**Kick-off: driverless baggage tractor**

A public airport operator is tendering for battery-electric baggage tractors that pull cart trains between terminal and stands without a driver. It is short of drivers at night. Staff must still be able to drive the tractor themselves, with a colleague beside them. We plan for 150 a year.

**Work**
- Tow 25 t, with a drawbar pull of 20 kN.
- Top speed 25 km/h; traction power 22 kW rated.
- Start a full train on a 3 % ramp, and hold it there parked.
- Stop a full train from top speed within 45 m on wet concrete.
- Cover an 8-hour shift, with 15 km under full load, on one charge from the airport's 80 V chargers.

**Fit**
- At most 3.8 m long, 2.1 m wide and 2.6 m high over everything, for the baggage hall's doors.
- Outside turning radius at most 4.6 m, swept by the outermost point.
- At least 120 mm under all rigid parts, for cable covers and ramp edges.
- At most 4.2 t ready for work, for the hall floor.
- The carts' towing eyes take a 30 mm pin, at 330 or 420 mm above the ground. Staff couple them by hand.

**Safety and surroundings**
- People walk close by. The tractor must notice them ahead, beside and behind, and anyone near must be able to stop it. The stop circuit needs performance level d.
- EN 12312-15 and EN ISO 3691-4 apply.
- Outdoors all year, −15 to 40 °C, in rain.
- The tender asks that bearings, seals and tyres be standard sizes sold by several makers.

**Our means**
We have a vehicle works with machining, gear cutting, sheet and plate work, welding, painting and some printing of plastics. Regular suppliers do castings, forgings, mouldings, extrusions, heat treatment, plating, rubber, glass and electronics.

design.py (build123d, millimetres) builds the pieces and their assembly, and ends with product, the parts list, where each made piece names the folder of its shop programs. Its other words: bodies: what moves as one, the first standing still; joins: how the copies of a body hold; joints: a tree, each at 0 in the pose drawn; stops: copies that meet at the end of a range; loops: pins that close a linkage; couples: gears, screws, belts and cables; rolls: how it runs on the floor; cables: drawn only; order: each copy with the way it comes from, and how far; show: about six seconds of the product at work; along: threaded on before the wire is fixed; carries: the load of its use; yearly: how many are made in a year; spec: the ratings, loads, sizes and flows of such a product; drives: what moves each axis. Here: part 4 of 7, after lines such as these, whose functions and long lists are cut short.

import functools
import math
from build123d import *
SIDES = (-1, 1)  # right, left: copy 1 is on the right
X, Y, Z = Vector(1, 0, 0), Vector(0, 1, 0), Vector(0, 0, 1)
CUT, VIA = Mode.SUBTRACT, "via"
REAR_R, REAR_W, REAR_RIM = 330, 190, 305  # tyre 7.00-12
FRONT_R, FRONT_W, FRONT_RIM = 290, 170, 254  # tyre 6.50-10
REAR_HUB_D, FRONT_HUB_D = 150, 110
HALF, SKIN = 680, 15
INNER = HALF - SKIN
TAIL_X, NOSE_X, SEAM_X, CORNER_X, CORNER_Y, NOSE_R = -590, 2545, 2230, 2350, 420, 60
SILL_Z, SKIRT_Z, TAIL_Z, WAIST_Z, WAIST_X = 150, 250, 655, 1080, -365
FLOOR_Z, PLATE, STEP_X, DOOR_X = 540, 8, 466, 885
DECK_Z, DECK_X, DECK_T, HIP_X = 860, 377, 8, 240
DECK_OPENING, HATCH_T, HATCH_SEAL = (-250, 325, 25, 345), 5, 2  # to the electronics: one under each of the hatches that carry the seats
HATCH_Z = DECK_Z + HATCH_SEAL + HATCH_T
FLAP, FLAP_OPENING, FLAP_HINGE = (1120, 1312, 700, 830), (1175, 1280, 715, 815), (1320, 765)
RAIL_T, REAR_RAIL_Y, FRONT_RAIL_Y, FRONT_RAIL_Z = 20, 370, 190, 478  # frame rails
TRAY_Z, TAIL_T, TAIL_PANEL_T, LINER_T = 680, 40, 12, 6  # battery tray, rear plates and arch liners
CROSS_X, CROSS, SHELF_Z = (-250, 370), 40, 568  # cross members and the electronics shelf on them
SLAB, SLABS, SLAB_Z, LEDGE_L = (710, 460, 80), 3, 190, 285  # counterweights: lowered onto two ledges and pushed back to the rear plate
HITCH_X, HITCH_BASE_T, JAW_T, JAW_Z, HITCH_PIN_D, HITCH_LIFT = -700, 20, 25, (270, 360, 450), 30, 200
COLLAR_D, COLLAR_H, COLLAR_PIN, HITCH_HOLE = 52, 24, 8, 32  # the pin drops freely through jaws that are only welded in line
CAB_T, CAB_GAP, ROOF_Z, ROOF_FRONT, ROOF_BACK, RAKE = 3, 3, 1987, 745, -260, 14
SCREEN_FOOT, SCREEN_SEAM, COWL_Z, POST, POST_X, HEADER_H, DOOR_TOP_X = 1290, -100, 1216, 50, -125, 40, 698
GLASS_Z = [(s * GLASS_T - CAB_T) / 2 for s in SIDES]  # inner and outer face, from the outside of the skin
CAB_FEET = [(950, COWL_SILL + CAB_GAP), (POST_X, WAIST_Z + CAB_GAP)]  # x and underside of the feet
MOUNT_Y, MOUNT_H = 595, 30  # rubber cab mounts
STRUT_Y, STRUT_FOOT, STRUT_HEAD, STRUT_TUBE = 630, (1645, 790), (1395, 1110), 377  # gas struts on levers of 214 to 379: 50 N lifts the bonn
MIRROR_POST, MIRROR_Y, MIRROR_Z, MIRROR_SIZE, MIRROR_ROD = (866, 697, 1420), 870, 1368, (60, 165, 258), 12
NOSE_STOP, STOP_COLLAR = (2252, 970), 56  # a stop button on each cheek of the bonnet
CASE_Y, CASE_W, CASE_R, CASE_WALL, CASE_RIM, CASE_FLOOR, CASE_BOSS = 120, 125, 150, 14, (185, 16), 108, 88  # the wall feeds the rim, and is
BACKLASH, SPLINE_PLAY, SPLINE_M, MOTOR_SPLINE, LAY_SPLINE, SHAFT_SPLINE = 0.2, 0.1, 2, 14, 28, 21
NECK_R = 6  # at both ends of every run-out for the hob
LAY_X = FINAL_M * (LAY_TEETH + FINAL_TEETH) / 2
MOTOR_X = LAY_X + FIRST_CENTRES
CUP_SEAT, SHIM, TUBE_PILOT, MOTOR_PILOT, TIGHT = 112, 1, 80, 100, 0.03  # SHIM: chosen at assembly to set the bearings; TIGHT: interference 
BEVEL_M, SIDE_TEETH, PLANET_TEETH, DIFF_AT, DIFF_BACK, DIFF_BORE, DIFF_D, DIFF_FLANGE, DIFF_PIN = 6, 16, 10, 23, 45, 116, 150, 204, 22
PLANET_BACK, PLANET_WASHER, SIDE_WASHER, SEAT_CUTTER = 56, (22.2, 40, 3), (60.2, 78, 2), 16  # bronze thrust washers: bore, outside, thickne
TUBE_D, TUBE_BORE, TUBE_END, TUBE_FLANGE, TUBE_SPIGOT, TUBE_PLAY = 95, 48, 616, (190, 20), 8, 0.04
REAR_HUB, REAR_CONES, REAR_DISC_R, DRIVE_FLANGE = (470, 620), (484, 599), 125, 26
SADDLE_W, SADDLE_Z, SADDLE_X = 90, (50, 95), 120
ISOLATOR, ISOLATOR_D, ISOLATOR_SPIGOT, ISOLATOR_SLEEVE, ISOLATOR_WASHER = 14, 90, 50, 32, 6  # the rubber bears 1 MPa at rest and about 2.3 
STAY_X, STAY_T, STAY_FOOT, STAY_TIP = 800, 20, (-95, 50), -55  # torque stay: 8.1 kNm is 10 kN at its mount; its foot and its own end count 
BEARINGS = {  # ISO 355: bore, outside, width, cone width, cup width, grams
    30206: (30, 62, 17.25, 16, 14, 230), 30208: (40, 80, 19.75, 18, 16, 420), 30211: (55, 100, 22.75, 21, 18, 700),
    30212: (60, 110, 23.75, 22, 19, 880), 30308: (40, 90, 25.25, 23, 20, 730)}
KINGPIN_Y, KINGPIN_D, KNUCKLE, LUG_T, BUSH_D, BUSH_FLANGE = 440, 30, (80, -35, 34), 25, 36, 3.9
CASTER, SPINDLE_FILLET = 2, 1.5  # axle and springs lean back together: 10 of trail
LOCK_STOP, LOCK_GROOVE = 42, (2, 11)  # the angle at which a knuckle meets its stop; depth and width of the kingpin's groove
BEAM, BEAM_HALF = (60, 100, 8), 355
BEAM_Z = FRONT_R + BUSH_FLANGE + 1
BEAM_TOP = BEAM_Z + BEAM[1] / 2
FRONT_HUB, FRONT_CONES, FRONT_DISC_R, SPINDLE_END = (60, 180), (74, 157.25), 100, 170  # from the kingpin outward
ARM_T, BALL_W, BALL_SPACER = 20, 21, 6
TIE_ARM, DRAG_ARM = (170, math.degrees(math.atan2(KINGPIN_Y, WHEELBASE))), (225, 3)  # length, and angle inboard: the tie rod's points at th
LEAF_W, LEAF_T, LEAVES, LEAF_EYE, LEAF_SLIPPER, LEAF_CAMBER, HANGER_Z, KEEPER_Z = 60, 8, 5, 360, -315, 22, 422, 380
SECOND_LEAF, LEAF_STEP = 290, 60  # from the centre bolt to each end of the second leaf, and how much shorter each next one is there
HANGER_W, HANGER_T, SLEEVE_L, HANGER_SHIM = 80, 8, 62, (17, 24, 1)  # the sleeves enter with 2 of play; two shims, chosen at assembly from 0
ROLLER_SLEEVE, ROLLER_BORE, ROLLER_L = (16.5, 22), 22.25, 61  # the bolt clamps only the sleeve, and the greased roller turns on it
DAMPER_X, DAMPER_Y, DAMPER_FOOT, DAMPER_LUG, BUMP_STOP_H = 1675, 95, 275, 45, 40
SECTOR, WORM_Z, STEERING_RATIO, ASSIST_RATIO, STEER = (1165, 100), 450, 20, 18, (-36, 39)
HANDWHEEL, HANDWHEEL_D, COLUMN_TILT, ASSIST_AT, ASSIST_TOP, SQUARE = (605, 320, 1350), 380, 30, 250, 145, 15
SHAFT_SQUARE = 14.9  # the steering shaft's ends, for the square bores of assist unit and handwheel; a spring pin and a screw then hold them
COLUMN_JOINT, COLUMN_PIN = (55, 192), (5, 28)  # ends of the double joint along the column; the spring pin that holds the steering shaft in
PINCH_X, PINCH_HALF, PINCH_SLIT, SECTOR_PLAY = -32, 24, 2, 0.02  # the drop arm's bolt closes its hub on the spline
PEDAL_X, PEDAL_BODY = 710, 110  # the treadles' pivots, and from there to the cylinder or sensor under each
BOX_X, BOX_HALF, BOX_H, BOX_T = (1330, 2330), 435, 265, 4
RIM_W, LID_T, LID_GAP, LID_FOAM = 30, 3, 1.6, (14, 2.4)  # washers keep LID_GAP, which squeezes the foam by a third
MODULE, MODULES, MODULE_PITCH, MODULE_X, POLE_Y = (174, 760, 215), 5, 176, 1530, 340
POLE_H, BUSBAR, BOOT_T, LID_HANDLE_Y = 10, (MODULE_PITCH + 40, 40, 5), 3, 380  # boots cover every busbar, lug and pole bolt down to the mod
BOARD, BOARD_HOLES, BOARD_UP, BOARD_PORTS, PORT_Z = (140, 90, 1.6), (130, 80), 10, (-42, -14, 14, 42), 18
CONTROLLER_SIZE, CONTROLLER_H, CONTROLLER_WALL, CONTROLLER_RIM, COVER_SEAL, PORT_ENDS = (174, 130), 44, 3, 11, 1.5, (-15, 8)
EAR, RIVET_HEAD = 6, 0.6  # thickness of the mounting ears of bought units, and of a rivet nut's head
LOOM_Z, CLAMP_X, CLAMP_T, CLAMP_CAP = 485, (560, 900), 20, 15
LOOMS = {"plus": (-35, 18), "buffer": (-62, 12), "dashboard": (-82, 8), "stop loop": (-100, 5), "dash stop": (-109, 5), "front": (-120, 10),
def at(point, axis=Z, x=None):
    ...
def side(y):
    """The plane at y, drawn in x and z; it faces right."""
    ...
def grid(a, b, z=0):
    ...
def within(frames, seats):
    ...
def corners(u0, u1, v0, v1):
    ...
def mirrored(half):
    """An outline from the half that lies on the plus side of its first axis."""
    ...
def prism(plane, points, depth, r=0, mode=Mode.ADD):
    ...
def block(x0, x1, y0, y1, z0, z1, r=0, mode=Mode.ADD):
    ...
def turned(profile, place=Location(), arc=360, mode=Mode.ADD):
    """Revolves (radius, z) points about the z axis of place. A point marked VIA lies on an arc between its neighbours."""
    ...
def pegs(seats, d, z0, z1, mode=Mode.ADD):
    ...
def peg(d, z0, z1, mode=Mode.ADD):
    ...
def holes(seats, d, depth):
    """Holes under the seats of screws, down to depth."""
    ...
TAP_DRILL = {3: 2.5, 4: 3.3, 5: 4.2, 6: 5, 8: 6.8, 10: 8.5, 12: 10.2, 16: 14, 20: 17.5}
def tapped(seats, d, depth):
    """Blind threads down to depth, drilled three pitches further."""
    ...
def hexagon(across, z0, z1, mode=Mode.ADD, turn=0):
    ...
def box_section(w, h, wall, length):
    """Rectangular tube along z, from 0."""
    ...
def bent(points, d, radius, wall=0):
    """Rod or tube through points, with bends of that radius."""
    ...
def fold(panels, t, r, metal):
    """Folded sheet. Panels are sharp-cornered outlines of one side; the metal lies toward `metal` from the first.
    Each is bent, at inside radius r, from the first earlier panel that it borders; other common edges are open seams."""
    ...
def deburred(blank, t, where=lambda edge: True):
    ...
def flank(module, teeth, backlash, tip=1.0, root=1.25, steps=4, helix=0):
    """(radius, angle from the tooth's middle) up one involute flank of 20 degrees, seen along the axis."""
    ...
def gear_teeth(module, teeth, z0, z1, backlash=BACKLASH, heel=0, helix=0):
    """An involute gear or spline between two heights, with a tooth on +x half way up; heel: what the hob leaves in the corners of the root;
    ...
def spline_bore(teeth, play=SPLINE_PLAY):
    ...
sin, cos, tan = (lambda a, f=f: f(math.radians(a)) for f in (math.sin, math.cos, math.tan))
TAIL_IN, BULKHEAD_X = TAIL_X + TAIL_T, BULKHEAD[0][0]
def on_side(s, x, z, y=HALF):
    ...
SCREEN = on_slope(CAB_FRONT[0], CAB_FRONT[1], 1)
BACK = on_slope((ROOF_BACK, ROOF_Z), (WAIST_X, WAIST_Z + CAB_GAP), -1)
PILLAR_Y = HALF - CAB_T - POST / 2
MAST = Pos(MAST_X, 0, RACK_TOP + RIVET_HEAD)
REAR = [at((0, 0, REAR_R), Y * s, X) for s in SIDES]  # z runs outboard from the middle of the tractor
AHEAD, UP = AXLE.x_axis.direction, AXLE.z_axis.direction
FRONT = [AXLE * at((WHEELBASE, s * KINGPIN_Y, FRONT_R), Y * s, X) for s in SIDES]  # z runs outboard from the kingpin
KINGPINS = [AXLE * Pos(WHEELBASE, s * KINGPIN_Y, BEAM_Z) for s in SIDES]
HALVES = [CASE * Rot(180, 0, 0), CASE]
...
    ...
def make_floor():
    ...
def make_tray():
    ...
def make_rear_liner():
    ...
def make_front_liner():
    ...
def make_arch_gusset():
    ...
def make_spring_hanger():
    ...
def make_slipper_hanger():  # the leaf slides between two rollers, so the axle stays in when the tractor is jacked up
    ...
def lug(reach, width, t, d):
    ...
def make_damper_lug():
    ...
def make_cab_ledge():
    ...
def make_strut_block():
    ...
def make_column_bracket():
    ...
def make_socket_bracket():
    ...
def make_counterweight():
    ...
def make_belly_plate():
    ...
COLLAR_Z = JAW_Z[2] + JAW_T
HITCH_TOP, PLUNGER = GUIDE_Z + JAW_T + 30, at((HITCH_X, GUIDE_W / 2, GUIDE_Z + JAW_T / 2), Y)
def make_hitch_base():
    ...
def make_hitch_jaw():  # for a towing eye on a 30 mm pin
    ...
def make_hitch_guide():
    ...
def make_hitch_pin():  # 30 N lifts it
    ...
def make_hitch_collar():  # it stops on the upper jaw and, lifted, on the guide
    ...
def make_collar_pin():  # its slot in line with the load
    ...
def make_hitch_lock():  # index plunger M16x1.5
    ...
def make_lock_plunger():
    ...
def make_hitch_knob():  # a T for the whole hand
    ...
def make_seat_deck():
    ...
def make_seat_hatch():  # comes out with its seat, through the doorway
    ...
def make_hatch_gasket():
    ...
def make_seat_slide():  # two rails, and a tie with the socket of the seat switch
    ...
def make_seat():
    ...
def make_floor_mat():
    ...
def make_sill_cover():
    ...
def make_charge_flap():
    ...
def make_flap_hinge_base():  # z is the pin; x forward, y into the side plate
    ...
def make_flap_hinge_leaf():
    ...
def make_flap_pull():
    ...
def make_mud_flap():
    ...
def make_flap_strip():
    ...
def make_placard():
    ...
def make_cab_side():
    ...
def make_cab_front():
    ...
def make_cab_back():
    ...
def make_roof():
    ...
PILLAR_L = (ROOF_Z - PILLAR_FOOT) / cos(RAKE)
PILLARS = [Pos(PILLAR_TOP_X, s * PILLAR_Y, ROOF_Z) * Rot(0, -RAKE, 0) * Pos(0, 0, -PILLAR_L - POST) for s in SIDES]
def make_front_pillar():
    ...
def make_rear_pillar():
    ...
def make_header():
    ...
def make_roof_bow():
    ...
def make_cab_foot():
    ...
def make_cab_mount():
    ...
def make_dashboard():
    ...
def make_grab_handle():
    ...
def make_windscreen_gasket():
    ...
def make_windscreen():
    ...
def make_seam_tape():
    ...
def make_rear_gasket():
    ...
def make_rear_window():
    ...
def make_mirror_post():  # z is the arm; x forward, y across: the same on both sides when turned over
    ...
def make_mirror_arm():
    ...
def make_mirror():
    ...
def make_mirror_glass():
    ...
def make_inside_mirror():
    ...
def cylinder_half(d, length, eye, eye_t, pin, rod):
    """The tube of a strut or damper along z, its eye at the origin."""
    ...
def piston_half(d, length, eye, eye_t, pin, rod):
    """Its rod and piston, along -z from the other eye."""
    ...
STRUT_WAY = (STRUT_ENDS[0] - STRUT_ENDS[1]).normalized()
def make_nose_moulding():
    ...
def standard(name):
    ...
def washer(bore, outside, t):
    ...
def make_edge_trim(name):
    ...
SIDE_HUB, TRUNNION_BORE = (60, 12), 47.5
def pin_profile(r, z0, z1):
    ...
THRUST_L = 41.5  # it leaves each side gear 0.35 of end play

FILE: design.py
THRUST_BLOCK = mirrored([(0, THRUST_L / 2), (28, THRUST_L / 2), (30.9, 18)])


def make_thrust_block():  # between the side gears and the four planets; it carries the inner ends of the pins
    with BuildPart() as part:
        turned(THRUST_BLOCK)
        pegs([at((0, 0, 0), way) for way in (X, Y)], DIFF_PIN, -31, 31, CUT)
    return part.part


def bevel(teeth, mate, low, high):
    """Straight bevel teeth with their apex at the origin, between two heights."""
    cone, reach = math.atan2(teeth, mate), BEVEL_M * math.hypot(teeth, mate) / 2
    virtual = teeth / math.cos(cone)
    half = [(math.tan(cone + math.atan((r - BEVEL_M * virtual / 2) / reach)), a / math.cos(cone)) for r, a in flank(BEVEL_M, virtual, 0.25, 0.8, 1.05, 2)]
    tooth = [(r, -a) for r, a in half] + half[::-1]
    section = lambda z: Face(Wire.make_polygon([(z * r * math.cos(a + 2 * math.pi * k / teeth), z * r * math.sin(a + 2 * math.pi * k / teeth), z) for k in range(teeth) for r, a in tooth]))
    loft([section(low), section(high)], ruled=True)


def make_side_gear():
    with BuildPart() as part:
        bevel(SIDE_TEETH, PLANET_TEETH, 16, 40)
        turned([(0, 21), (29, 21), (34, 16), (36, 16), (50, 25), (40, 40), (0, 40)], mode=Mode.INTERSECT)
        turned([(0, 40), (40, 40), (SIDE_WASHER[1] / 2, DIFF_BACK), (SIDE_HUB[0] / 2, DIFF_BACK), (SIDE_HUB[0] / 2, DIFF_BACK + SIDE_HUB[1]), (0, DIFF_BACK + SIDE_HUB[1])])
        prism(Plane.XY, spline_bore(SHAFT_SPLINE), 60, mode=CUT)
    return part.part


def make_planet():
    bore = DIFF_PIN / 2 + 0.03
    with BuildPart() as part:
        bevel(PLANET_TEETH, SIDE_TEETH, 30, 58)
        turned([(bore, 31), (25, 31), (35, 44), (27, 51), (PLANET_WASHER[1] / 2, PLANET_BACK), (bore, PLANET_BACK)], mode=Mode.INTERSECT)
        pegs(grid(0, DIFF_PIN), 3, 31, PLANET_BACK, CUT)  # oil grooves
    return part.part


SHAFT_D, SHAFT_NECK = SPLINE_M * (SHAFT_SPLINE + 2), (36.5, 16)  # the bar, and the run-out behind each spline: 460 MPa in the notch at peak torque
SHAFT_END = REAR_HUB[1] + DRIVE_FLANGE - 0.5
SHAFT_START = [s * (CASE_Y + DIFF_AT) + 21.2 for s in SIDES]
SHAFT_SPLINES = [[(z + 2, z + 40 + NECK_R), (SHAFT_END - DRIVE_FLANGE - 4 - NECK_R, SHAFT_END)] for z in SHAFT_START]
SHAFT_NECKS = [[(b, b + SHAFT_NECK[1]), (c - SHAFT_NECK[1], c)] for (_, b), (c, _) in SHAFT_SPLINES]


def shaft_profile(k, r):
    """r: the radius under the splines."""
    start, body, ((a, b), (c, d)) = SHAFT_START[k], SHAFT_D / 2, SHAFT_SPLINES[k]
    return [(0, start), (15, start), (16, start + 1), (16, a), (r, a), (r, b), (body, b), (body, c), (r, c), (r, d), (0, d)]

def half_shaft(k):
    with BuildPart() as part:
        turned(shaft_profile(k, 17))
        for ends in SHAFT_SPLINES[k]:
            gear_teeth(SPLINE_M, SHAFT_SPLINE, *ends, SPLINE_PLAY)
        with BuildSketch(Plane.XZ):
            with Locations(*[(SHAFT_NECK[0] / 2 + NECK_R, sum(ends) / 2) for ends in SHAFT_NECKS[k]]):
                SlotCenterToCenter(SHAFT_NECK[1], 2 * NECK_R, rotation=90)
        revolve(axis=Axis.Z, mode=CUT)
    return part.part


def make_right_half_shaft():
    return half_shaft(0)


def make_left_half_shaft():
    return half_shaft(1)


def make_drive_flange():
    r, pilot = REAR_HUB_D / 2 - 0.5, BEARINGS[30212][1] / 2 - 0.05
    with BuildPart() as part:
        turned([(0, -3), (pilot - 1, -3), (pilot, -2), (pilot, 0), (r, 0), (r, DRIVE_FLANGE), (0, DRIVE_FLANGE)])
        prism(Plane.XY.offset(-3), spline_bore(SHAFT_SPLINE), DRIVE_FLANGE + 3, mode=CUT)
        pegs(DRIVE_RING, 10.5, 0, DRIVE_FLANGE, CUT)
    return part.part


def make_drive_cap():
    with BuildPart() as part:
        peg(REAR_HUB_D - 1, 0, 4)
        pegs(DRIVE_RING, 10.5, 0, 4, CUT)
    return part.part


TUBE_THREAD = (REAR_CONES[1] - 3, TUBE_END)


def tube_profile(k, stock=0):
    start, shoulder, r, pilot, seat = CASE_FACE[k] - TUBE_SPIGOT, CASE_FACE[k] + TUBE_FLANGE[1], TUBE_D / 2, (TUBE_PILOT - TUBE_PLAY) / 2, BEARINGS[30212][0] / 2
    ramp = [(seat + stock, TUBE_THREAD[0] - 3), (seat, TUBE_THREAD[0])] if stock else []
    return [(TUBE_BORE / 2, start), (pilot - 1, start), (pilot + stock, start + 1 + stock), (pilot + stock, shoulder), (r, shoulder), (r, REAR_HUB[0] - 14), (45, REAR_HUB[0] - 12), (45, REAR_CONES[0] - 2),
            (44, REAR_CONES[0] - 1), (37, REAR_CONES[0] - 1), (37, REAR_CONES[0]), (seat + stock, REAR_CONES[0]), *ramp, (seat, TUBE_END - 1.5), (seat - 1.5, TUBE_END), (TUBE_BORE / 2, TUBE_END)]


def axle_tube(k):
    with BuildPart() as part:
        turned(tube_profile(k))
        fillet(part.edges().filter_by(GeomType.CIRCLE).filter_by_position(Axis.Z, REAR_CONES[0] - 0.1, REAR_CONES[0] + 0.1).sort_by(SortBy.RADIUS)[0], SPINDLE_FILLET)  # behind the inner cone
    return part.part


def make_right_axle_tube():
    return axle_tube(0)


def make_left_axle_tube():
    return axle_tube(1)


def make_tube_flange():
    r, t, bore = TUBE_FLANGE[0] / 2, TUBE_FLANGE[1], TUBE_PILOT / 2 + 0.05
    with BuildPart() as part:
        turned([(bore, 0), (r, 0), (r, t), (bore + 1, t), (bore, t - 1)])
        pegs(TUBE_RING, 13.5, 0, t, CUT)
    return part.part


def make_saddle():
    (low, top), end = SADDLE_Z, SADDLE_X + ISOLATOR_D / 2
    with BuildPart() as part:
        with BuildSketch(side(SADDLE_W / 2)):
            Polygon((-end, top), (-end, low), (-70, low), (-58, 5), (58, 5), (70, low), (end, low), (end, top), align=None)
            Circle(TUBE_D / 2, mode=CUT)
        extrude(amount=SADDLE_W, dir=-Y)
        holes(grid(2 * SADDLE_X, 0, top), ISOLATOR_SPIGOT, SADDLE_T)
    return part.part


def torque_stay_blank():  # bolted to the cover half; the foot is welded into its step
    top = STAY_SEAT.position.Z - ISOLATOR
    low, root, tip, back, front = top - SADDLE_T, STAY_X + STAY_FOOT[0], STAY_X + STAY_TIP, MOTOR_X - 72, MOTOR_X + 80
    with BuildPart() as part:
        prism(side(STAY_Y + STAY_T / 2), [(back, REAR_R - 148), (front, REAR_R - 148), (tip, low - 25), (tip, low), (root, low), (root, top), (front, REAR_R + 148), (back, REAR_R + 148)], STAY_T)
        holes(seats("Stay bolt"), 12.5, STAY_T)
    return part.part


def make_torque_stay():
    return deburred(torque_stay_blank(), STAY_T)


def make_stay_foot():
    with BuildPart() as part:
        block(*STAY_FOOT, -SADDLE_W / 2, SADDLE_W / 2, -SADDLE_T, 0, 10)
        peg(ISOLATOR_SPIGOT, -SADDLE_T, 0, CUT)
    return part.part


def make_isolator():  # as the bolt squeezes it, down to the sleeve
    bore, spigot, end = ISOLATOR_SLEEVE / 2, ISOLATOR_SPIGOT / 2, 0.5 - SADDLE_T / 2
    with BuildPart() as part:
        turned([(bore, end), (spigot, end), (spigot, 0), (ISOLATOR_D / 2, 0), (ISOLATOR_D / 2, ISOLATOR), (bore, ISOLATOR)])
    return part.part


def make_isolator_sleeve():
    return washer(20.5, ISOLATOR_SLEEVE, MOUNT_STACK)


def make_rear_caliper_plate():
    with BuildPart() as part:
        with BuildSketch():
            Circle(68)
            Polygon((0, -50), (REAR_CALIPER[1] + 18, -46), (REAR_CALIPER[1] + 18, 46), (0, 50), align=None)
            Circle(TUBE_D / 2 + 0.2, mode=CUT)
        extrude(amount=-CALIPER_PLATE)
        holes(within([Pos(REAR_CALIPER[1], 0)], BLOCK_HOLES), 13.5, CALIPER_PLATE)
    return part.part


# ======== Steering axle, springs and steering; all ========

def make_beam():
    with BuildPart() as part:
        box_section(*BEAM, 2 * BEAM_HALF)
        holes([at((0, -BEAM[1] / 2, BEAM_HALF + s * FRONT_RAIL_Y), -Y) for s in SIDES], 14.25, BEAM[2])
    return part.part


LUG_W = 76
GREASE_HOLE = at((0, LUG_W / 2, LUG_T / 2), Y)


def make_kingpin_lug():
    with BuildPart() as part:
        add(lug(180, LUG_W, LUG_T, BUSH_D))
        holes([GREASE_HOLE], 6, 8)
        holes([GREASE_HOLE], TAP_DRILL[6], LUG_W / 2)
    return part.part


def make_lock_stop():  # in plan from the kingpin, x inboard: the knuckle's back lies flat on a flank at full lock
    nose, half = -KNUCKLE[1] / cos(LOCK_STOP), BEAM[0] / 2
    with BuildPart() as part:
        prism(Plane.XY.offset(-LUG_T / 2), mirrored([(nose + 2 * tan(LOCK_STOP), 2), (nose + half * tan(LOCK_STOP), half), (KINGPIN_Y - BEAM_HALF, half)]), LUG_T)
    return part.part


def make_kingpin_bush():  # the flange stands on z = 0; pressing closes its bore by 0.06
    r, bore = BUSH_D / 2 + 0.035, KINGPIN_D / 2 + 0.045
    with BuildPart() as part:
        turned([(bore, -LUG_T), (r - 0.5, -LUG_T), (r, 1.5 - LUG_T), (r, 0), (25, 0), (25, BUSH_FLANGE), (bore + 0.5, BUSH_FLANGE), (bore, BUSH_FLANGE - 0.5)])
        holes([at((r, 0, -LUG_T / 2), X)], 3, 6)  # for grease
    return part.part


KINGPIN_PROFILE = pin_profile(KINGPIN_D / 2 - 0.005, -BEAM[1] / 2 - LUG_T, BEAM[1] / 2 + LUG_T)
KINGPIN_GROOVE = [FRONT_R - BEAM_Z + s * LOCK_GROOVE[1] / 2 for s in SIDES]


def make_kingpin():  # the set screw stands in its groove
    with BuildPart() as part:
        turned(KINGPIN_PROFILE)
        turned(corners(KINGPIN_D / 2 - LOCK_GROOVE[0], KINGPIN_D, *KINGPIN_GROOVE), mode=CUT)
    return part.part


def make_thrust_washer():  # 51106: the washer that bears on the beam
    with BuildPart() as part:
        turned([(16, 7.7), (23.5, 7.7), (23.5, 11), (16, 11)])
    return part.part


def make_thrust_race():  # 51106: the other washer, with the balls as one band
    with BuildPart() as part:
        turned([(15, 0), (23.4, 0), (23.4, 3.3), (21.5, 3.3), (21.5, 7.68), (17, 7.68), (17, 3.3), (15, 3.3)])
    return part.part


SPINDLE_THREAD = (FRONT_CONES[1] - 3, SPINDLE_END)


def spindle_profile():
    inner, outer, shoulder = BEARINGS[30208][0] / 2, BEARINGS[30206][0] / 2, FRONT_CONES[0]
    return [(30, KNUCKLE[2]), (30, shoulder - 2), (29, shoulder - 1), (25, shoulder - 1), (25, shoulder), (inner, shoulder), (inner, 96), (outer, 132), (outer, SPINDLE_END - 1.2), (outer - 1.2, SPINDLE_END), (0, SPINDLE_END)]


def make_knuckle():  # from quenched and tempered bar
    size, back, face = KNUCKLE
    with BuildPart() as part:
        turned([(0, face), *spindle_profile()])
        fillet(part.edges().filter_by(GeomType.CIRCLE).filter_by_position(Axis.Z, FRONT_CONES[0] - 0.1, FRONT_CONES[0] + 0.1).sort_by(SortBy.RADIUS)[0], SPINDLE_FILLET)
        block(-size / 2, size / 2, -size / 2, size / 2, back, face)
        pegs([Rot(90, 0, 0)], KINGPIN_D, -size / 2, size / 2, CUT)
        holes([at((size / 2, 0, 0), X)], 10, size / 2 - 10)
    return part.part


def make_steering_arm():  # in plan from the kingpin: x forward, y inboard
    tie, drag = (Vector(-length * cos(angle), length * sin(angle)) for length, angle in (TIE_ARM, DRAG_ARM))
    with BuildPart() as part:
        with BuildSketch(Plane.XY.offset(-ARM_T / 2)) as sketch:
            Polygon((-KNUCKLE[0] / 2, 24), tie + (-10, 26), drag + (-24, 9), drag + (-24, -22), (-KNUCKLE[0] / 2, -20), align=None)
            fillet(sketch.vertices().sort_by(Axis.X)[:3], 18)
            with Locations(tie, drag):
                Circle(8, mode=CUT)
        extrude(amount=ARM_T, dir=Z)
    return part.part


def make_front_caliper_plate():
    with BuildPart() as part:
        prism(Plane.XY, mirrored([(KNUCKLE[0] / 2, 34), (FRONT_CALIPER[1] - 15, 45), (FRONT_CALIPER[1] + 18, 45)]), -CALIPER_PLATE)
        holes(within([Pos(FRONT_CALIPER[1], 0)], BLOCK_HOLES), 13.5, CALIPER_PLATE)
    return part.part


def make_rod_end():  # M16; the ball's bore is z, the stud points along x
    with BuildPart() as part:
        Cylinder(21, 15)
        turned([(0, 16), (7.4, 16), (8, 26), (8, 64), (6.6, 66), (0, 66)], Rot(0, 90, 0))
        Sphere(14.32, mode=CUT)
    return part.part


def make_rod_end_ball():
    with BuildPart() as part:
        Sphere(14.29)
        Box(30, 30, BALL_W, mode=Mode.INTERSECT)
        Cylinder(8, BALL_W, mode=CUT)
    return part.part


def make_ball_spacer():
    with BuildPart() as part:
        turned([(8.1, 0), (15, 0), (15, 1), (10.5, BALL_SPACER), (8.1, BALL_SPACER)])
    return part.part


def link(balls):
    half = (balls[1] - balls[0]).length / 2 - 40
    with BuildPart() as part:
        peg(26, -half, half)
        tapped([Pos(0, 0, half), FLIP * Pos(0, 0, half)], 16, 36)
    return part.part


def make_tie_rod():
    return link(TIE_BALLS)


def make_drag_link():
    return link(DRAG_BALLS)


SECTOR_SPLINE = 16


def drop_arm_blank():
    length = DRAG_BALLS[1].X - SECTOR[0]
    with BuildPart() as part:
        with BuildSketch(Plane.XY.offset(-ARM_T / 2)):
            Circle(32)
            Polygon(*corners(PINCH_X - 14, 0, -PINCH_HALF, PINCH_HALF), align=None)
            Polygon((0, -30), (length, -21), (length, 21), (0, 30), align=None)
            with Locations((length, 0)):
                Circle(21)
                Circle(8, mode=CUT)
            Polygon(*spline_bore(SECTOR_SPLINE, SECTOR_PLAY), align=None, mode=CUT)
        extrude(amount=ARM_T, dir=Z)
    return part.part


def make_drop_arm():
    with BuildPart() as part:
        add(drop_arm_blank())
        block(PINCH_X - 14, 0, -PINCH_SLIT / 2, PINCH_SLIT / 2, -ARM_T / 2, ARM_T / 2, mode=CUT)
        holes([PINCH], 10.5, 2 * PINCH_HALF)
    return part.part


def make_steering_gear():
    x, y = SECTOR
    with BuildPart() as part:
        block(x - 70, BULKHEAD_X - PLATE, y - 70, y + 70, WORM_Z - 70, WORM_Z + 58, 12)
        pegs([Pos(x, y)], 72, DROP_Z + ARM_T / 2 + 12, WORM_Z)
        pegs([WORM], 70, -85, WORM_L)
        pegs([COLUMN], 76, -42, 45)
        pegs([Pos(x, y)], 42.1, 0, WORM_Z, CUT)
        pegs([Pos(x, y)], 52.2, WORM_Z - 15.1, WORM_Z + 15.1, CUT)
        pegs([WORM], 28.1, -60.1, WORM_L, CUT)
        pegs([COLUMN], 22.1, 0, 45, CUT)
        pegs([COLUMN], 40.2, -15.1, 25.1, CUT)
        holes(GEAR_HOLES, 12, 22)
    return part.part


def make_gear_worm():
    with BuildPart() as part:
        peg(28, -60, WORM_L - 20.3)
    return part.part


def make_sector_shaft():
    low = DROP_Z - ARM_T / 2 + 0.5
    with BuildPart() as part:
        peg(42, DROP_Z + ARM_T / 2, WORM_Z)
        peg(52, WORM_Z - 15, WORM_Z + 15)
        gear_teeth(SPLINE_M, SECTOR_SPLINE, low, DROP_Z + ARM_T / 2, 2 * SECTOR_PLAY)
        holes([Pos(0, 0, low) * FLIP], 10, 24)
    return part.part


def square(z0, z1, play=0, mode=Mode.ADD):
    half = SQUARE / 2 + play
    block(-half, half, -half, half, z0, z1, mode=mode)


def make_gear_input():
    with BuildPart() as part:
        peg(40, -15, 25)
        peg(22, 25, 55)
        square(55, 85)
    return part.part


def make_column_joint():  # takes up what the two gearboxes are out of line, and the upper square slides in it; drawn straight and stiff
    low, top = COLUMN_JOINT
    with BuildPart() as part:
        peg(32, low, top)
        for z, s in zip((low + 43, top - 43), SIDES):
            with Locations(*within([Pos(0, 0, z + 7 * s)], grid(32, 0)), *within([Pos(0, 0, z - 7 * s) * Rot(0, 0, 90)], grid(32, 0))):
                Box(14, 32, 5, mode=CUT)
        square(low, low + 30, 0.03, CUT)
        square(top - 30, top, 0.03, CUT)
        holes([JOINT_SCREW], 8, 10)
    return part.part


def make_assist_housing():  # worm stage with torque and angle sensors, and the motor's case
    motor = ASSIST.inverse() * ASSIST_MOTOR
    with BuildPart() as part:
        peg(120, -40, 40)
        block(-70, 0, -48, 48, -36, 36, 6)
        pegs([motor], 52, -100, 0)
        pegs([motor], 90, 0, 140)
        pegs([motor], 50.2, 4, 120, CUT)
        pegs([motor], 12.1, -80, 132, CUT)
        pegs([motor], 23.7, -76, -44, CUT)
        peg(28.1, -40, 40, CUT)
        peg(80.2, -12.1, 12.1, CUT)
        holes(ASSIST_HOLES, 8, 20)
        holes(within([Pos(0, 0, 40)], COLUMN_RING), 8, 15)
    return part.part


def make_assist_shaft():  # with the worm wheel
    low = COLUMN_JOINT[1] + 3 - ASSIST_AT
    with BuildPart() as part:
        peg(28, low, ASSIST_TOP)
        peg(80, -12, 12)
        square(low - 30, low)
        square(ASSIST_TOP - 25, ASSIST_TOP, 0.03, CUT)
        holes([Pos(0, 0, -ASSIST_AT) * COLUMN_PIN_AT], *COLUMN_PIN)
    return part.part


def make_assist_rotor():  # with the worm
    with BuildPart() as part:
        peg(12, -79.9, 131.9)
        peg(23.5, -75, -45)
        peg(49.5, 5, 119)
    return part.part


COLUMN_TOP = COLUMN_L - 85
SHAFT_AT = (ASSIST_AT + ASSIST_TOP - 25, COLUMN_L - 50.5)


def make_column_flange():
    with BuildPart() as part:
        peg(110, 0, PLATE)
        peg(32, 0, PLATE, CUT)
        holes(within([Pos(0, 0, PLATE)], COLUMN_RING), 9, PLATE)
    return part.part


def make_column_tube():
    with BuildPart() as part:
        turned(corners(19.5, 22.5, ASSIST_AT + 40 + PLATE, COLUMN_TOP))
        peg(40, COLUMN_TOP - 26, COLUMN_TOP, CUT)
    return part.part


def make_column_bush():  # the handwheel's hub keeps it in
    with BuildPart() as part:
        turned([(11.1, -25), (19, -25), (20.04, -23), (20.04, 0), (22.5, 0), (22.5, 4), (11.1, 4)])
    return part.part


def make_steering_shaft():
    low, top = SHAFT_AT
    with BuildPart() as part:
        peg(22, low + 25, top - 24.5)
        square(low, top, (SHAFT_SQUARE - SQUARE) / 2)
        tapped([Pos(0, 0, top)], 8, 18)
        holes([COLUMN_PIN_AT], *COLUMN_PIN)
    return part.part


def make_handwheel():
    r = HANDWHEEL_D / 2 - 14
    with BuildPart() as part:
        Torus(r, 14)
        turned([(0, -75), (26, -75), (40, -45), (40, -35), (26, -35), (26, -50), (0, -50)])
        for a in (0, 180, 270):
            prism(Plane(Rot(0, 0, a) * Pos(0, 14, 0) * Rot(90, 0, 0)), [(28, -56), (r, -7), (r, 5), (28, -42)], 28)
        square(-75, -50, 0.03, CUT)
    return part.part


def leaf_line(x):
    """The top of the main leaf as it stands under the tractor's weight."""
    return SPRING_TOP + LEAF_CAMBER * min(max(abs(x) - 55, 0) / 245, 1) ** 1.5


def make_leaf_spring():
    with BuildPart() as part:
        for k in range(LEAVES):
            reach = SECOND_LEAF - (k - 1) * LEAF_STEP
            back, front = (LEAF_SLIPPER - 30, LEAF_EYE) if k == 0 else (-reach, reach)
            run = [back, *[x for s in SIDES for x in range(55 * s, 301 * s, 49 * s)[::s] if back < x < front], front]
            prism(side(LEAF_W / 2), [(x, leaf_line(x) - k * LEAF_T) for x in run] + [(x, leaf_line(x) - (k + 1) * LEAF_T) for x in run[::-1]], LEAF_W)
        peg(14, BEAM_TOP - 7, SPRING_TOP + 10)  # the centre bolt locates beam and plate
        eye = at((LEAF_EYE, 0, HANGER_Z), Y)
        pegs([eye], 47, -LEAF_W / 2, LEAF_W / 2)
        pegs([eye], 24, -SLEEVE_L / 2, SLEEVE_L / 2)  # the bush's steel sleeve
        pegs([eye], 16.1, -SLEEVE_L / 2, SLEEVE_L / 2, CUT)
    return part.part


def make_spring_roller():
    with BuildPart() as part:
        turned(corners(ROLLER_BORE / 2, HANGER_Z - leaf_line(LEAF_SLIPPER), -ROLLER_L / 2, ROLLER_L / 2))
    return part.part


def make_spring_plate():
    with BuildPart() as part:
        block(-55, 55, -58, 58, 0, 12, 10)
        holes(grid(BEAM[0] + 12, 80, 12), 13.5, 12)
        peg(14.5, 0, 12, CUT)
    return part.part


U_BOLT = [(s * (BEAM[0] / 2 + 6), 0, z) for s, z in ((-1, SPRING_TOP + 30), (-1, BEAM_TOP - BEAM[1] - 6), (1, BEAM_TOP - BEAM[1] - 6), (1, SPRING_TOP + 30))]


def make_u_bolt():
    with BuildPart() as part:
        bent(U_BOLT, 12, 18)
    return part.part


def make_damper_tube():
    return cylinder_half(44, 240, 36, 30, 16, 14)


def make_damper_rod():
    return piston_half(44, DAMPER_HEAD - DAMPER_AT.Z - 240 + 20 + 34, 36, 30, 16, 14)


def make_pedal_base():  # z = 0 on the floor; the treadle turns about y at the origin's height of 24
    with BuildPart() as part:
        block(-45, 205, -40, 40, 0, 10, 10)
        for s in SIDES:
            block(-14, 14, 34 * s - 6, 34 * s + 6, 10, 38)
        pegs([at((0, 0, 24), Y)], 10, -40, 40)
        pegs([Pos(PEDAL_BODY, 0)], 44, 10, 58)
        pegs([Pos(PEDAL_BODY, 0)], 26, -40, 0)
        holes(PEDAL_HOLES, 9, 10)
    return part.part


def make_treadle():
    slope = Pos(0, 0, 24) * Rot(0, -35, 0)
    with BuildPart() as part:
        pegs([at((0, 0, 24), Y)], 24, -27.8, 27.8)
        prism(Plane(slope), [(0, -27), (30, -27), (50, -42), (225, -42), (225, 42), (50, 42), (30, 27), (0, 27)], 9)
        with Locations(*[slope * Pos(x, 0, 10) for x in range(70, 211, 28)]):
            Box(8, 70, 3)
        pegs([at((0, 0, 24), Y)], 10.1, -30, 30, CUT)
    return part.part


# ======== Battery and electronics; all ========

def make_battery_box():
    section = [(-BOX_HALF, RIM_TOP - PLATE), (-BOX_HALF, TRAY_Z), (BOX_HALF, TRAY_Z), (BOX_HALF, RIM_TOP - PLATE)]
    panels = [[(x, *p) for x, p in ((BOX_X[0], a), (BOX_X[0], b), (BOX_X[1], b), (BOX_X[1], a))] for a, b in zip(section, section[1:])]
    with BuildPart() as part:
        fold([panels[k] for k in (1, 0, 2)], BOX_T, 5, Z)
        holes(seats("Module screw"), 9, 12)
        holes(seats("Box unit screw"), 6.6, 12)
    return part.part


RIM = Pos(RIM_MIDDLE, 0, RIM_TOP)
RIM_OPENING = [size - 2 * (RIM_W + BOX_T) for size in RIM_SIZE]


def make_battery_rim():
    with BuildPart() as part:
        slab(RIM, RIM_SIZE, -PLATE, 0, 10)
        slab(RIM, RIM_OPENING, -PLATE, 0, 3, mode=CUT)
        holes(RIM_HOLES, 6, PLATE)
    return part.part


def make_lid_gasket():  # as thick as it is before the lid squeezes it
    with BuildPart() as part:
        slab(RIM, RIM_OPENING, 0, LID_FOAM[1], 3, 1 + LID_FOAM[0])
        slab(RIM, RIM_OPENING, 0, LID_FOAM[1], 3, 1, CUT)
    return part.part


def battery_end(ways):
    with BuildPart() as part:
        prism(Plane.YZ, corners(BOX_T - BOX_HALF, BOX_HALF - BOX_T, TRAY_Z + BOX_T, RIM_TOP - PLATE), BOX_T)
        fillet(part.edges().filter_by(Axis.X).group_by(Axis.Z)[0], 5)
        if ways:
            holes([at((BOX_T, y, z), X) for y, z in BOX_GLANDS], *GROMMETS["Battery grommet"][:2])
            holes([at((BOX_T, DISCONNECT.position.Y, DISCONNECT.position.Z), X)], 60, BOX_T)
            holes([at((BOX_T, DISCONNECT.position.Y + y, DISCONNECT.position.Z), X) for y in (-42, 42)], 6.6, BOX_T)
            holes([Pos(-BOX_X[0], 0, 0) * BATTERY_VENT], 20, BOX_T)
    return part.part


def make_battery_front():
    return battery_end(False)


def make_battery_back():
    return battery_end(True)


def make_battery_lid():
    with BuildPart() as part:
        slab(RIM, RIM_SIZE, LID_GAP, LID_GAP + LID_T, 10)
        holes(seats("Lid screw"), 6.6, LID_T)
    return part.part


def make_battery_module():  # ten prismatic cells, two in parallel and five in series
    w, length, h = MODULE
    with BuildPart() as part:
        block(-w / 2, w / 2, -length / 2, length / 2, 0, h, 4)
        block(-40, 40, -length / 2 - 38, length / 2 + 38, 0, PLATE, 6)
        with Locations(*[(0, 72 * k, h) for k in range(-4, 5)]):
            Box(w, 2, 6, mode=CUT)
        pegs(grid(0, 2 * POLE_Y), 26, h, h + POLE_H)
        holes(grid(0, 2 * POLE_Y, h + POLE_H), 8, 14)
        holes(grid(0, length + 40, PLATE), 9, PLATE)
    return part.part


def make_busbar():
    with BuildPart() as part:
        slab(Pos(MODULE_PITCH / 2, 0), BUSBAR, 0, BUSBAR[2], 8)
        holes([Pos(x, 0, BUSBAR[2]) for x in (0, MODULE_PITCH)], 9, BUSBAR[2])
    return part.part


def make_busbar_boot():  # its skirt hooks under the bar
    middle, roof = Pos(MODULE_PITCH / 2, 0), BUSBAR[2] + 6
    with BuildPart() as part:
        slab(middle, BUSBAR, -POLE_H, roof + BOOT_T, 8, BOOT_T)
        fillet(part.faces().sort_by(Axis.Z)[-1].edges(), BOOT_T)
        slab(middle, BUSBAR, 0, roof, 8, mode=CUT)
        slab(middle, BUSBAR, -POLE_H, 0, 8, -1, CUT)
    return part.part


def lug_boot(*leads):
    """Over a cable lug, with its skirt hooked under the palm. leads: where the cables leave."""
    middle, size, roof = Pos(-20, 0), (68, 26), 21
    with BuildPart() as part:
        slab(middle, size, -POLE_H, roof + BOOT_T, 2, BOOT_T)
        fillet(part.faces().sort_by(Axis.Z)[-1].edges(), BOOT_T)
        slab(middle, size, 0, roof, 2, mode=CUT)
        slab(middle, size, -POLE_H, 0, 2, -1, CUT)
        peg(26.5, -POLE_H, 0, CUT)
        pegs(leads, 18, -1, BOOT_T, CUT)
    return part.part


LUG_LEAD, CHARGE_LEAD = at((-54, 0, 10), -X), at((0, -13, 3), -Y)


def make_plus_boot():
    return lug_boot(LUG_LEAD)


def make_minus_boot():
    return lug_boot(LUG_LEAD, CHARGE_LEAD)


def make_cable_lug():
    with BuildPart() as part:
        block(-22, 14, -13, 13, 0, 5, 4)
        pegs([at((-20, 0, 10), -X)], 20, 0, 34)
        peg(8.4, 0, 5, CUT)
    return part.part


def make_disconnect():
    with BuildPart() as part:
        block(-52, 52, -40, 40, 0, EAR, 10)
        peg(58, -40, 0)
        peg(62, EAR, 26)
        block(-8, 8, -30, 30, 26, 44, 5)
        holes(grid(84, 0, EAR), 6.6, EAR)
    return part.part


def make_charge_socket():
    with BuildPart() as part:
        block(-44, 44, -36, 36, 0, EAR, 8)
        peg(46, -50, 0)
        peg(56, EAR, 45)
        peg(48, 15, 45, CUT)
        pegs(grid(22, 0), 10, 15, 38)
        holes(grid(70, 0, EAR), 6.6, EAR)
    return part.part


def make_unit(name):
    """A bought unit in its case: cooling fins on the large ones, a row of sockets or studs on top."""
    _, length, width, high = UNITS[name]
    with BuildPart() as part:
        block(-length / 2 - 21, length / 2 + 21, -width / 2, width / 2, 0, EAR, 6)
        block(-length / 2, length / 2, -width / 2, width / 2, 0, high, 8)
        if name in ("Inverter", "Converter", "Computer"):
            with Locations(*[(-25, y, high) for y in range(20 - width // 2, width // 2 - 12, 16)]):
                Box(length - 80, 8, 24, mode=CUT)
        if name not in (*TAIL_UNITS, "Brake reservoir", "Brake release"):
            pegs([Pos(x, y) for x, y in sockets(name)], 18, high, high + 14)
        holes(ear_seats(name), 6.6, EAR)
    return part.part


def make_brake_reservoir():  # 260 above the treadle's cylinder, filled with the bonnet open
    _, _, width, high = UNITS["Brake reservoir"]
    with BuildPart() as part:
        add(make_unit("Brake reservoir"))
        pegs([at((0, width / 2, high / 2), Y)], 48, 0, 24)
        pegs([at((0, -width / 2, high / 2), -Y)], 14, 0, 12)
    return part.part


def make_brake_release():  # pulled and twisted, it holds the parking brake off for towing; drawn home, in one piece
    with BuildPart() as part:
        add(make_unit("Brake release"))
        peg(12, 0, 55)
        pegs([at((0, 0, 55), Y)], 20, -40, 40)
    return part.part


def sockets(name):
    _, length, width, _ = UNITS[name]
    count = max(width // 34, 2)
    return [(length / 2 - 22, (k - (count - 1) / 2) * min(32, width / 2)) for k in range(count)]


def make_shelf():  # it closes the bay at the back, so the cooling air has to pass the units
    with BuildPart() as part:
        block(TAIL_IN + SLABS * SLAB[2] + 6, CROSS_X[1] + CROSS / 2, RAIL_T / 2 + 4 - REAR_RAIL_Y, REAR_RAIL_Y - RAIL_T / 2 - 4, SHELF_Z - PLATE, SHELF_Z, 8)
        cable_way("Shelf trim")  # motor cables
        holes(seats("Shelf screw"), 6.6, PLATE)
        holes(unit_seats(*SHELF_UNITS) + seats("Unit screw")[-2:], 6, EAR + PLATE)
    return part.part


def loom_clamp(z0, z1):
    with BuildPart() as part:
        block(-CLAMP_T / 2, CLAMP_T / 2, CLAMP_HOLES[0].position.Y - 10, CLAMP_HOLES[1].position.Y + 10, z0, z1)
        for y, d in LOOMS.values():
            pegs([at((0, y, LOOM_Z), X)], d, -CLAMP_T, CLAMP_T, CUT)
        pegs(CLAMP_HOLES, 6.6, z0, z1, CUT)
    return part.part


def make_loom_block():
    return loom_clamp(LOOM_Z, FLOOR_Z - PLATE)


def make_loom_cap():
    return loom_clamp(LOOM_Z - CLAMP_CAP, LOOM_Z)


def make_controller_case():
    ear, wall = CONTROLLER_SIZE[0] / 2 + 23, CONTROLLER_WALL
    with BuildPart() as part:
        block(-ear, ear, -20, 20, 0, EAR, 6)
        slab(Location(), CONTROLLER_SIZE, 0, CONTROLLER_H, 6)
        slab(Location(), CONTROLLER_SIZE, wall, CONTROLLER_H - 12, 6, -wall, CUT)
        slab(Location(), CONTROLLER_OPENING, wall, CONTROLLER_H, 3, mode=CUT)
        pegs(grid(*BOARD_HOLES), 7, wall, BOARD_UP)
        holes(grid(*BOARD_HOLES, BOARD_UP), 2.3, 8.6)
        holes(COVER_SCREWS, 2.3, 14.5)
        holes(grid(BOARD[0] + 60, 0, EAR), 6.6, EAR)
        holes(within([CONTROLLER.inverse()], PORTS), 16.2, wall)
    return part.part


def make_cover_gasket():
    with BuildPart() as part:
        slab(Pos(0, 0, CONTROLLER_H), CONTROLLER_SIZE, 0, COVER_SEAL, 6)
        slab(Pos(0, 0, CONTROLLER_H), CONTROLLER_OPENING, 0, COVER_SEAL, 3, mode=CUT)
        holes(COVER_SCREWS, 3.2, CONTROLLER_WALL + COVER_SEAL)
    return part.part


def make_port_socket():  # its O-ring lies under the flange
    with BuildPart() as part:
        peg(16, PORT_ENDS[0], 0)
        hexagon(19, 0, 4)
        peg(14, 4, PORT_ENDS[1])
        turned(corners(4.1, 6, 1, PORT_ENDS[1]), mode=CUT)
    return part.part


def make_port_nut():
    with BuildPart() as part:
        hexagon(19, 0, 3)
        peg(16, 0, 3, CUT)
    return part.part


def make_controller_cover():
    with BuildPart() as part:
        slab(Pos(0, 0, CONTROLLER_H + COVER_SEAL), CONTROLLER_SIZE, 0, CONTROLLER_WALL, 6)
        holes(COVER_SCREWS, 3.2, CONTROLLER_WALL)
    return part.part


def make_control_board():
    with BuildPart() as part:
        block(-BOARD[0] / 2, BOARD[0] / 2, -BOARD[1] / 2, BOARD[1] / 2, 0, BOARD[2])
        holes(grid(*BOARD_HOLES, BOARD[2]), 3.2, BOARD[2])
    return part.part


def make_roof_box():
    with BuildPart() as part:
        block(-75, 75, -50, 50, -45, 0, 10)
        holes(grid(110, 0), 6, 12)
    return part.part


def make_touch_screen():
    with BuildPart() as part:
        block(-115, 115, -56, 56, 0, 5, 8)
        block(-85, 85, -44, 44, -35, 0, 6)
        block(-86, 86, -48, 48, 4, 5, 2, CUT)
        holes(grid(210, 0, 5), 5.5, 5)
    return part.part


def switch_body():
    turned([(0, -47), (10, -47), (10, -14), (11, -13), (11, 0), (14.75, 0), (14.75, 11), (0, 11)])


def make_stop_body():
    with BuildPart() as part:
        switch_body()
        turned([(0, 0), (STOP_COLLAR / 2, 0), (STOP_COLLAR / 2, 4), (STOP_COLLAR / 2 - 4, 10), (0, 10)])
    return part.part


def make_stop_head():
    with BuildPart() as part:
        turned([(0, 11), (9, 11), (9, 20), (20, 20), (20, 32), (13, 37, VIA), (4, 39), (0, 39)])
    return part.part


def make_selector():
    with BuildPart() as part:
        switch_body()
        block(-3, 3, -13, 13, 11, 28, 2)
    return part.part


def make_dash_button():
    with BuildPart() as part:
        switch_body()
        peg(23, 11, 14)
    return part.part


def make_switch_nut():
    with BuildPart() as part:
        hexagon(26, 0, 2.5)
        peg(22, 0, 2.5, CUT)
    return part.part


# ======== Assembly ========

HEADING = Rot(0, 0, -90)


def headed(vector):
    """A point or direction of the tractor, as it stands."""
    x, y, z = Vector(vector)
    return Vector(y, -x, z)


def copies(piece, places):
    return [HEADING * place * piece for place in places]


def fasteners(name):
    return copies(standard(FASTENERS[name][0]), seats(name))


def pair(x, y, z):
    return [Pos(x, s * y, z) for s in SIDES]

def along(frames, z, flip=False):
    return [frame * Pos(0, 0, z) * Rot(180 * flip, 0, 0) for frame in frames]


HERE = [Location()]
TURNED_OVER = lambda z: [Pos(0, 0, z) * FLIP, Pos(0, 0, z)]  # a flat left-hand piece serves on the right too
REAR_BEARINGS = along(REAR, REAR_CONES[0] + BEARINGS[30212][2], True) + along(REAR, REAR_CONES[1] - BEARINGS[30212][2])
INNER_BEARINGS, OUTER_BEARINGS = along(FRONT, FRONT_CONES[0] + BEARINGS[30208][2], True), along(FRONT, FRONT_CONES[1] - BEARINGS[30206][2])
DIFF_BEARINGS, LAY_BEARINGS = along(HALVES, CUP_SEAT, True), along([h * Pos(LAY_X, 0) for h in HALVES], CUP_SEAT, True)
MOTOR_FACE = HALVES[0] * Pos(MOTOR_X, 0, CASE_W)
THRUST = along(KINGPINS, FRONT_R + KNUCKLE[0] / 2 - BEAM_Z)
DAMPER_FEET, DAMPER_HEADS = pair(DAMPER_AT.X, DAMPER_Y, DAMPER_AT.Z), pair(DAMPER_AT.X, DAMPER_Y, DAMPER_HEAD)
STRUT_FEET, STRUT_HEADS = pair(STRUT_FOOT[0], STRUT_Y, STRUT_FOOT[1]), pair(STRUT_HEAD[0], STRUT_Y, STRUT_HEAD[1])
STRUT_TURN = at((0, 0, 0), STRUT_WAY, Y.cross(STRUT_WAY))
MIRRORS = pair(MIRROR_POST[0], MIRROR_Y, MIRROR_Z)
BUSBARS = [POLES[2 * k + k % 2] for k in range(MODULES - 1)]
LUGS = [POLES[1], POLES[-2]]
BEACON = BACK * Pos(648, -280)
MUD_FLAPS = [at((TAIL_X, s * 545, SKIRT_Z + 25), -X, -Y) for s in SIDES]
BONNET_HANDLE_X = 1350
LUG_SEATS = [k * at((0, 0, way * (BEAM[1] + LUG_T) / 2), Z * -s, Y * s) * Pos(0, 0, -LUG_T / 2) for way in SIDES for k, s in zip(KINGPINS, SIDES)]
PLANETS = [DIFF * Rot(0, 0, a) * Rot(0, 90 * s, 0) for a in (0, 90) for s in SIDES]  # rear, front, upper, lower
RIVET_NUTS = MIRROR_HOLES + within([MAST], grid(240, 160, -RIVET_HEAD))
unit_at = lambda name: HEADING * UNITS[name][0] * make_unit(name)
trim_at = lambda name: HEADING * CABLE_WAYS[name][0] * make_edge_trim(name)

if __name__ == "__main__":
    assembly = Compound(children=[
        *copies(make_rear_rail(), pair(0, REAR_RAIL_Y, 0)),  # Rear rail
        *copies(make_front_rail(), pair(0, FRONT_RAIL_Y, 0)),  # Front rail
        HEADING * make_axle_guard(),  # Axle guard-1
        *copies(make_cross_member(), [at((x, RAIL_T / 2 - REAR_RAIL_Y, SHELF_Z - PLATE - CROSS / 2), Y, X) for x in CROSS_X]),  # Cross member
        *copies(make_axle_seat(), pair(0, REAR_RAIL_Y, AXLE_SEAT_Z)),  # Axle seat
        *copies(make_weight_ledge(), [at((TAIL_IN, s * (REAR_RAIL_Y - (RAIL_T + CROSS) / 2), SLAB_Z + CROSS / 2), X, Y) for s in SIDES]),  # Weight ledge
        HEADING * STAY_SEAT * make_stay_seat(),  # Stay seat-1
        HEADING * make_rear_plate(),  # Rear plate-1
        HEADING * make_tail_panel(),  # Tail panel-1
        HEADING * make_bulkhead(),  # Bulkhead-1
        HEADING * make_gear_plate(),  # Gear plate-1
        HEADING * make_floor(),  # Floor-1
        HEADING * make_tray(),  # Tray-1
        *copies(make_rear_liner(), pair(0, (INNER + REAR_RAIL_Y + RAIL_T / 2) / 2, 0)),  # Rear liner
        *copies(make_front_liner(), pair(0, (INNER + FRONT_RAIL_Y + RAIL_T / 2) / 2, 0)),  # Front liner
        *copies(make_arch_gusset(), pair(0, (INNER + FRONT_RAIL_Y + RAIL_T / 2) / 2, 0)),  # Arch gusset
        HEADING * make_right_side_plate(),  # Right side plate-1
        HEADING * make_left_side_plate(),  # Left side plate-1
        HEADING * make_nose(),  # Nose-1
        *copies(make_spring_hanger(), [Pos(h.position.X, h.position.Y, FRONT_RAIL_Z) * FLIP for h in HANGERS[:2]]),  # Spring hanger
        *copies(make_slipper_hanger(), [Pos(h.position.X, h.position.Y, FRONT_RAIL_Z) * FLIP for h in HANGERS[2:4]]),  # Slipper hanger
        *copies(make_damper_lug(), [at(p.position + Y * s * 15, Y * s, x) for ends, x in ((DAMPER_HEADS, -Z), (DAMPER_FEET, AHEAD)) for p, s in zip(ends, SIDES)]),  # Damper lug
        *copies(make_cab_ledge(), [at((x, s * MOUNT_Y, z - MOUNT_H - SKIN), Z, Y * -s) for x, z in CAB_FEET for s in SIDES]),  # Cab ledge
        *copies(make_strut_block(), [at(p.position + Y * s * 5, Y * s) for p, s in zip(STRUT_FEET, SIDES)]),  # Strut block
        HEADING * make_column_bracket(),  # Column bracket-1
        HEADING * SOCKET * make_socket_bracket(),  # Socket bracket-1

        *copies(make_counterweight(), [Pos(TAIL_IN + k * SLAB[2], 0, 0) for k in range(SLABS)]),  # Counterweight
        HEADING * make_belly_plate(),  # Belly plate-1
        HEADING * make_hitch_base(),  # Hitch base-1
        *copies(make_hitch_jaw(), [Pos(HITCH_X, 0, z) for z in JAW_Z]),  # Hitch jaw
        HEADING * make_hitch_guide(),  # Hitch guide-1
        HEADING * Pos(HITCH_X, 0, 0) * make_hitch_pin(),  # Hitch pin-1
        HEADING * Pos(HITCH_X, 0, COLLAR_Z) * make_hitch_collar(),  # Hitch collar-1
        HEADING * at((HITCH_X, 25, COLLAR_Z + COLLAR_H / 2), Y, X) * make_collar_pin(),  # Collar pin-1
        HEADING * PLUNGER * make_hitch_lock(),  # Hitch lock-1
        HEADING * PLUNGER * make_lock_plunger(),  # Lock plunger-1
        HEADING * Pos(HITCH_X, 0, HITCH_TOP) * make_hitch_knob(),  # Hitch knob-1
        HEADING * make_seat_deck(),  # Seat deck-1
        *copies(make_hatch_gasket(), TURNED_OVER(DECK_Z + HATCH_SEAL / 2)),  # Hatch gasket
        *copies(make_seat_hatch(), TURNED_OVER(HATCH_Z - HATCH_T / 2)),  # Seat hatch
        *copies(make_seat_slide(), SEATS),  # Seat slide
        *copies(make_seat(), SEATS),  # Seat
        HEADING * Pos(0, 0, FLOOR_Z) * make_floor_mat(),  # Floor mat-1
        *copies(make_sill_cover(), pair(0, HALF + 1, 0)),  # Sill cover
        HEADING * make_charge_flap(),  # Charge flap-1
        HEADING * Pos(FLAP_AXIS) * make_flap_hinge_base(),  # Flap hinge base-1
        HEADING * Pos(FLAP_AXIS) * make_flap_hinge_leaf(),  # Flap hinge leaf-1
        HEADING * on_side(-1, FLAP[0] + 28, FLAP_HINGE[1], HALF + 3) * make_flap_pull(),  # Flap pull-1
        *copies(make_mud_flap(), MUD_FLAPS),  # Mud flap
        *copies(make_flap_strip(), along(MUD_FLAPS, 6)),  # Flap strip
        HEADING * make_placard(),  # Placard-1
        HEADING * make_nose_moulding(),  # Nose moulding-1

        *copies(make_cab_side(), pair(0, HALF - CAB_T / 2, 0)),  # Cab side
        HEADING * make_cab_front(),  # Cab front-1
        HEADING * make_cab_back(),  # Cab back-1
        HEADING * make_roof(),  # Roof-1
        *copies(make_front_pillar(), PILLARS),  # Front pillar
        *copies(make_rear_pillar(), pair(POST_X, PILLAR_Y, CAB_FEET[1][1] + PLATE)),  # Rear pillar
        *copies(make_header(), [p * Rot(0, 90, 0) for p in pair(POST_X + POST / 2, PILLAR_Y, ROOF_Z - HEADER_H / 2)]),  # Header
        *copies(make_roof_bow(), [at((x, POST / 2 - PILLAR_Y, ROOF_Z - HEADER_H / 2), Y, X) for x in (POST_X, 560)]),  # Roof bow
        *copies(make_cab_foot(), [at((x, s * MOUNT_Y, z), Z, X * s) for x, z in CAB_FEET for s in SIDES]),  # Cab foot
        *copies(make_cab_mount(), [Pos(x, s * MOUNT_Y, z - MOUNT_H) for x, z in CAB_FEET for s in SIDES]),  # Cab mount
        HEADING * make_dashboard(),  # Dashboard-1
        HEADING * PILLARS[1] * Pos(0, -POST / 2, POST + PILLAR_L - 240) * Rot(90, 0, 0) * make_grab_handle(),  # Grab handle-1
        HEADING * SCREEN * make_windscreen_gasket(),  # Windscreen gasket-1
        HEADING * SCREEN * make_windscreen(),  # Windscreen-1
        HEADING * SCREEN * make_seam_tape(),  # Seam tape-1
        HEADING * BACK * make_rear_gasket(),  # Rear gasket-1
        HEADING * BACK * make_rear_window(),  # Rear window-1
        *copies(make_mirror_post(), [at((MIRROR_POST[0], s * MIRROR_POST[1], MIRROR_POST[2] + 40), Z * s, X) for s in SIDES]),  # Mirror post
        *copies(make_mirror_arm(), [at((MIRROR_POST[0], s * MIRROR_POST[1], 0), Z, X * s) for s in SIDES]),  # Mirror arm
        *copies(make_mirror(), MIRRORS),  # Mirror
        *copies(make_mirror_glass(), MIRRORS),  # Mirror glass
        HEADING * SCREEN * Pos(-20, -195, GLASS_Z[0]) * make_inside_mirror(),  # Inside mirror-1
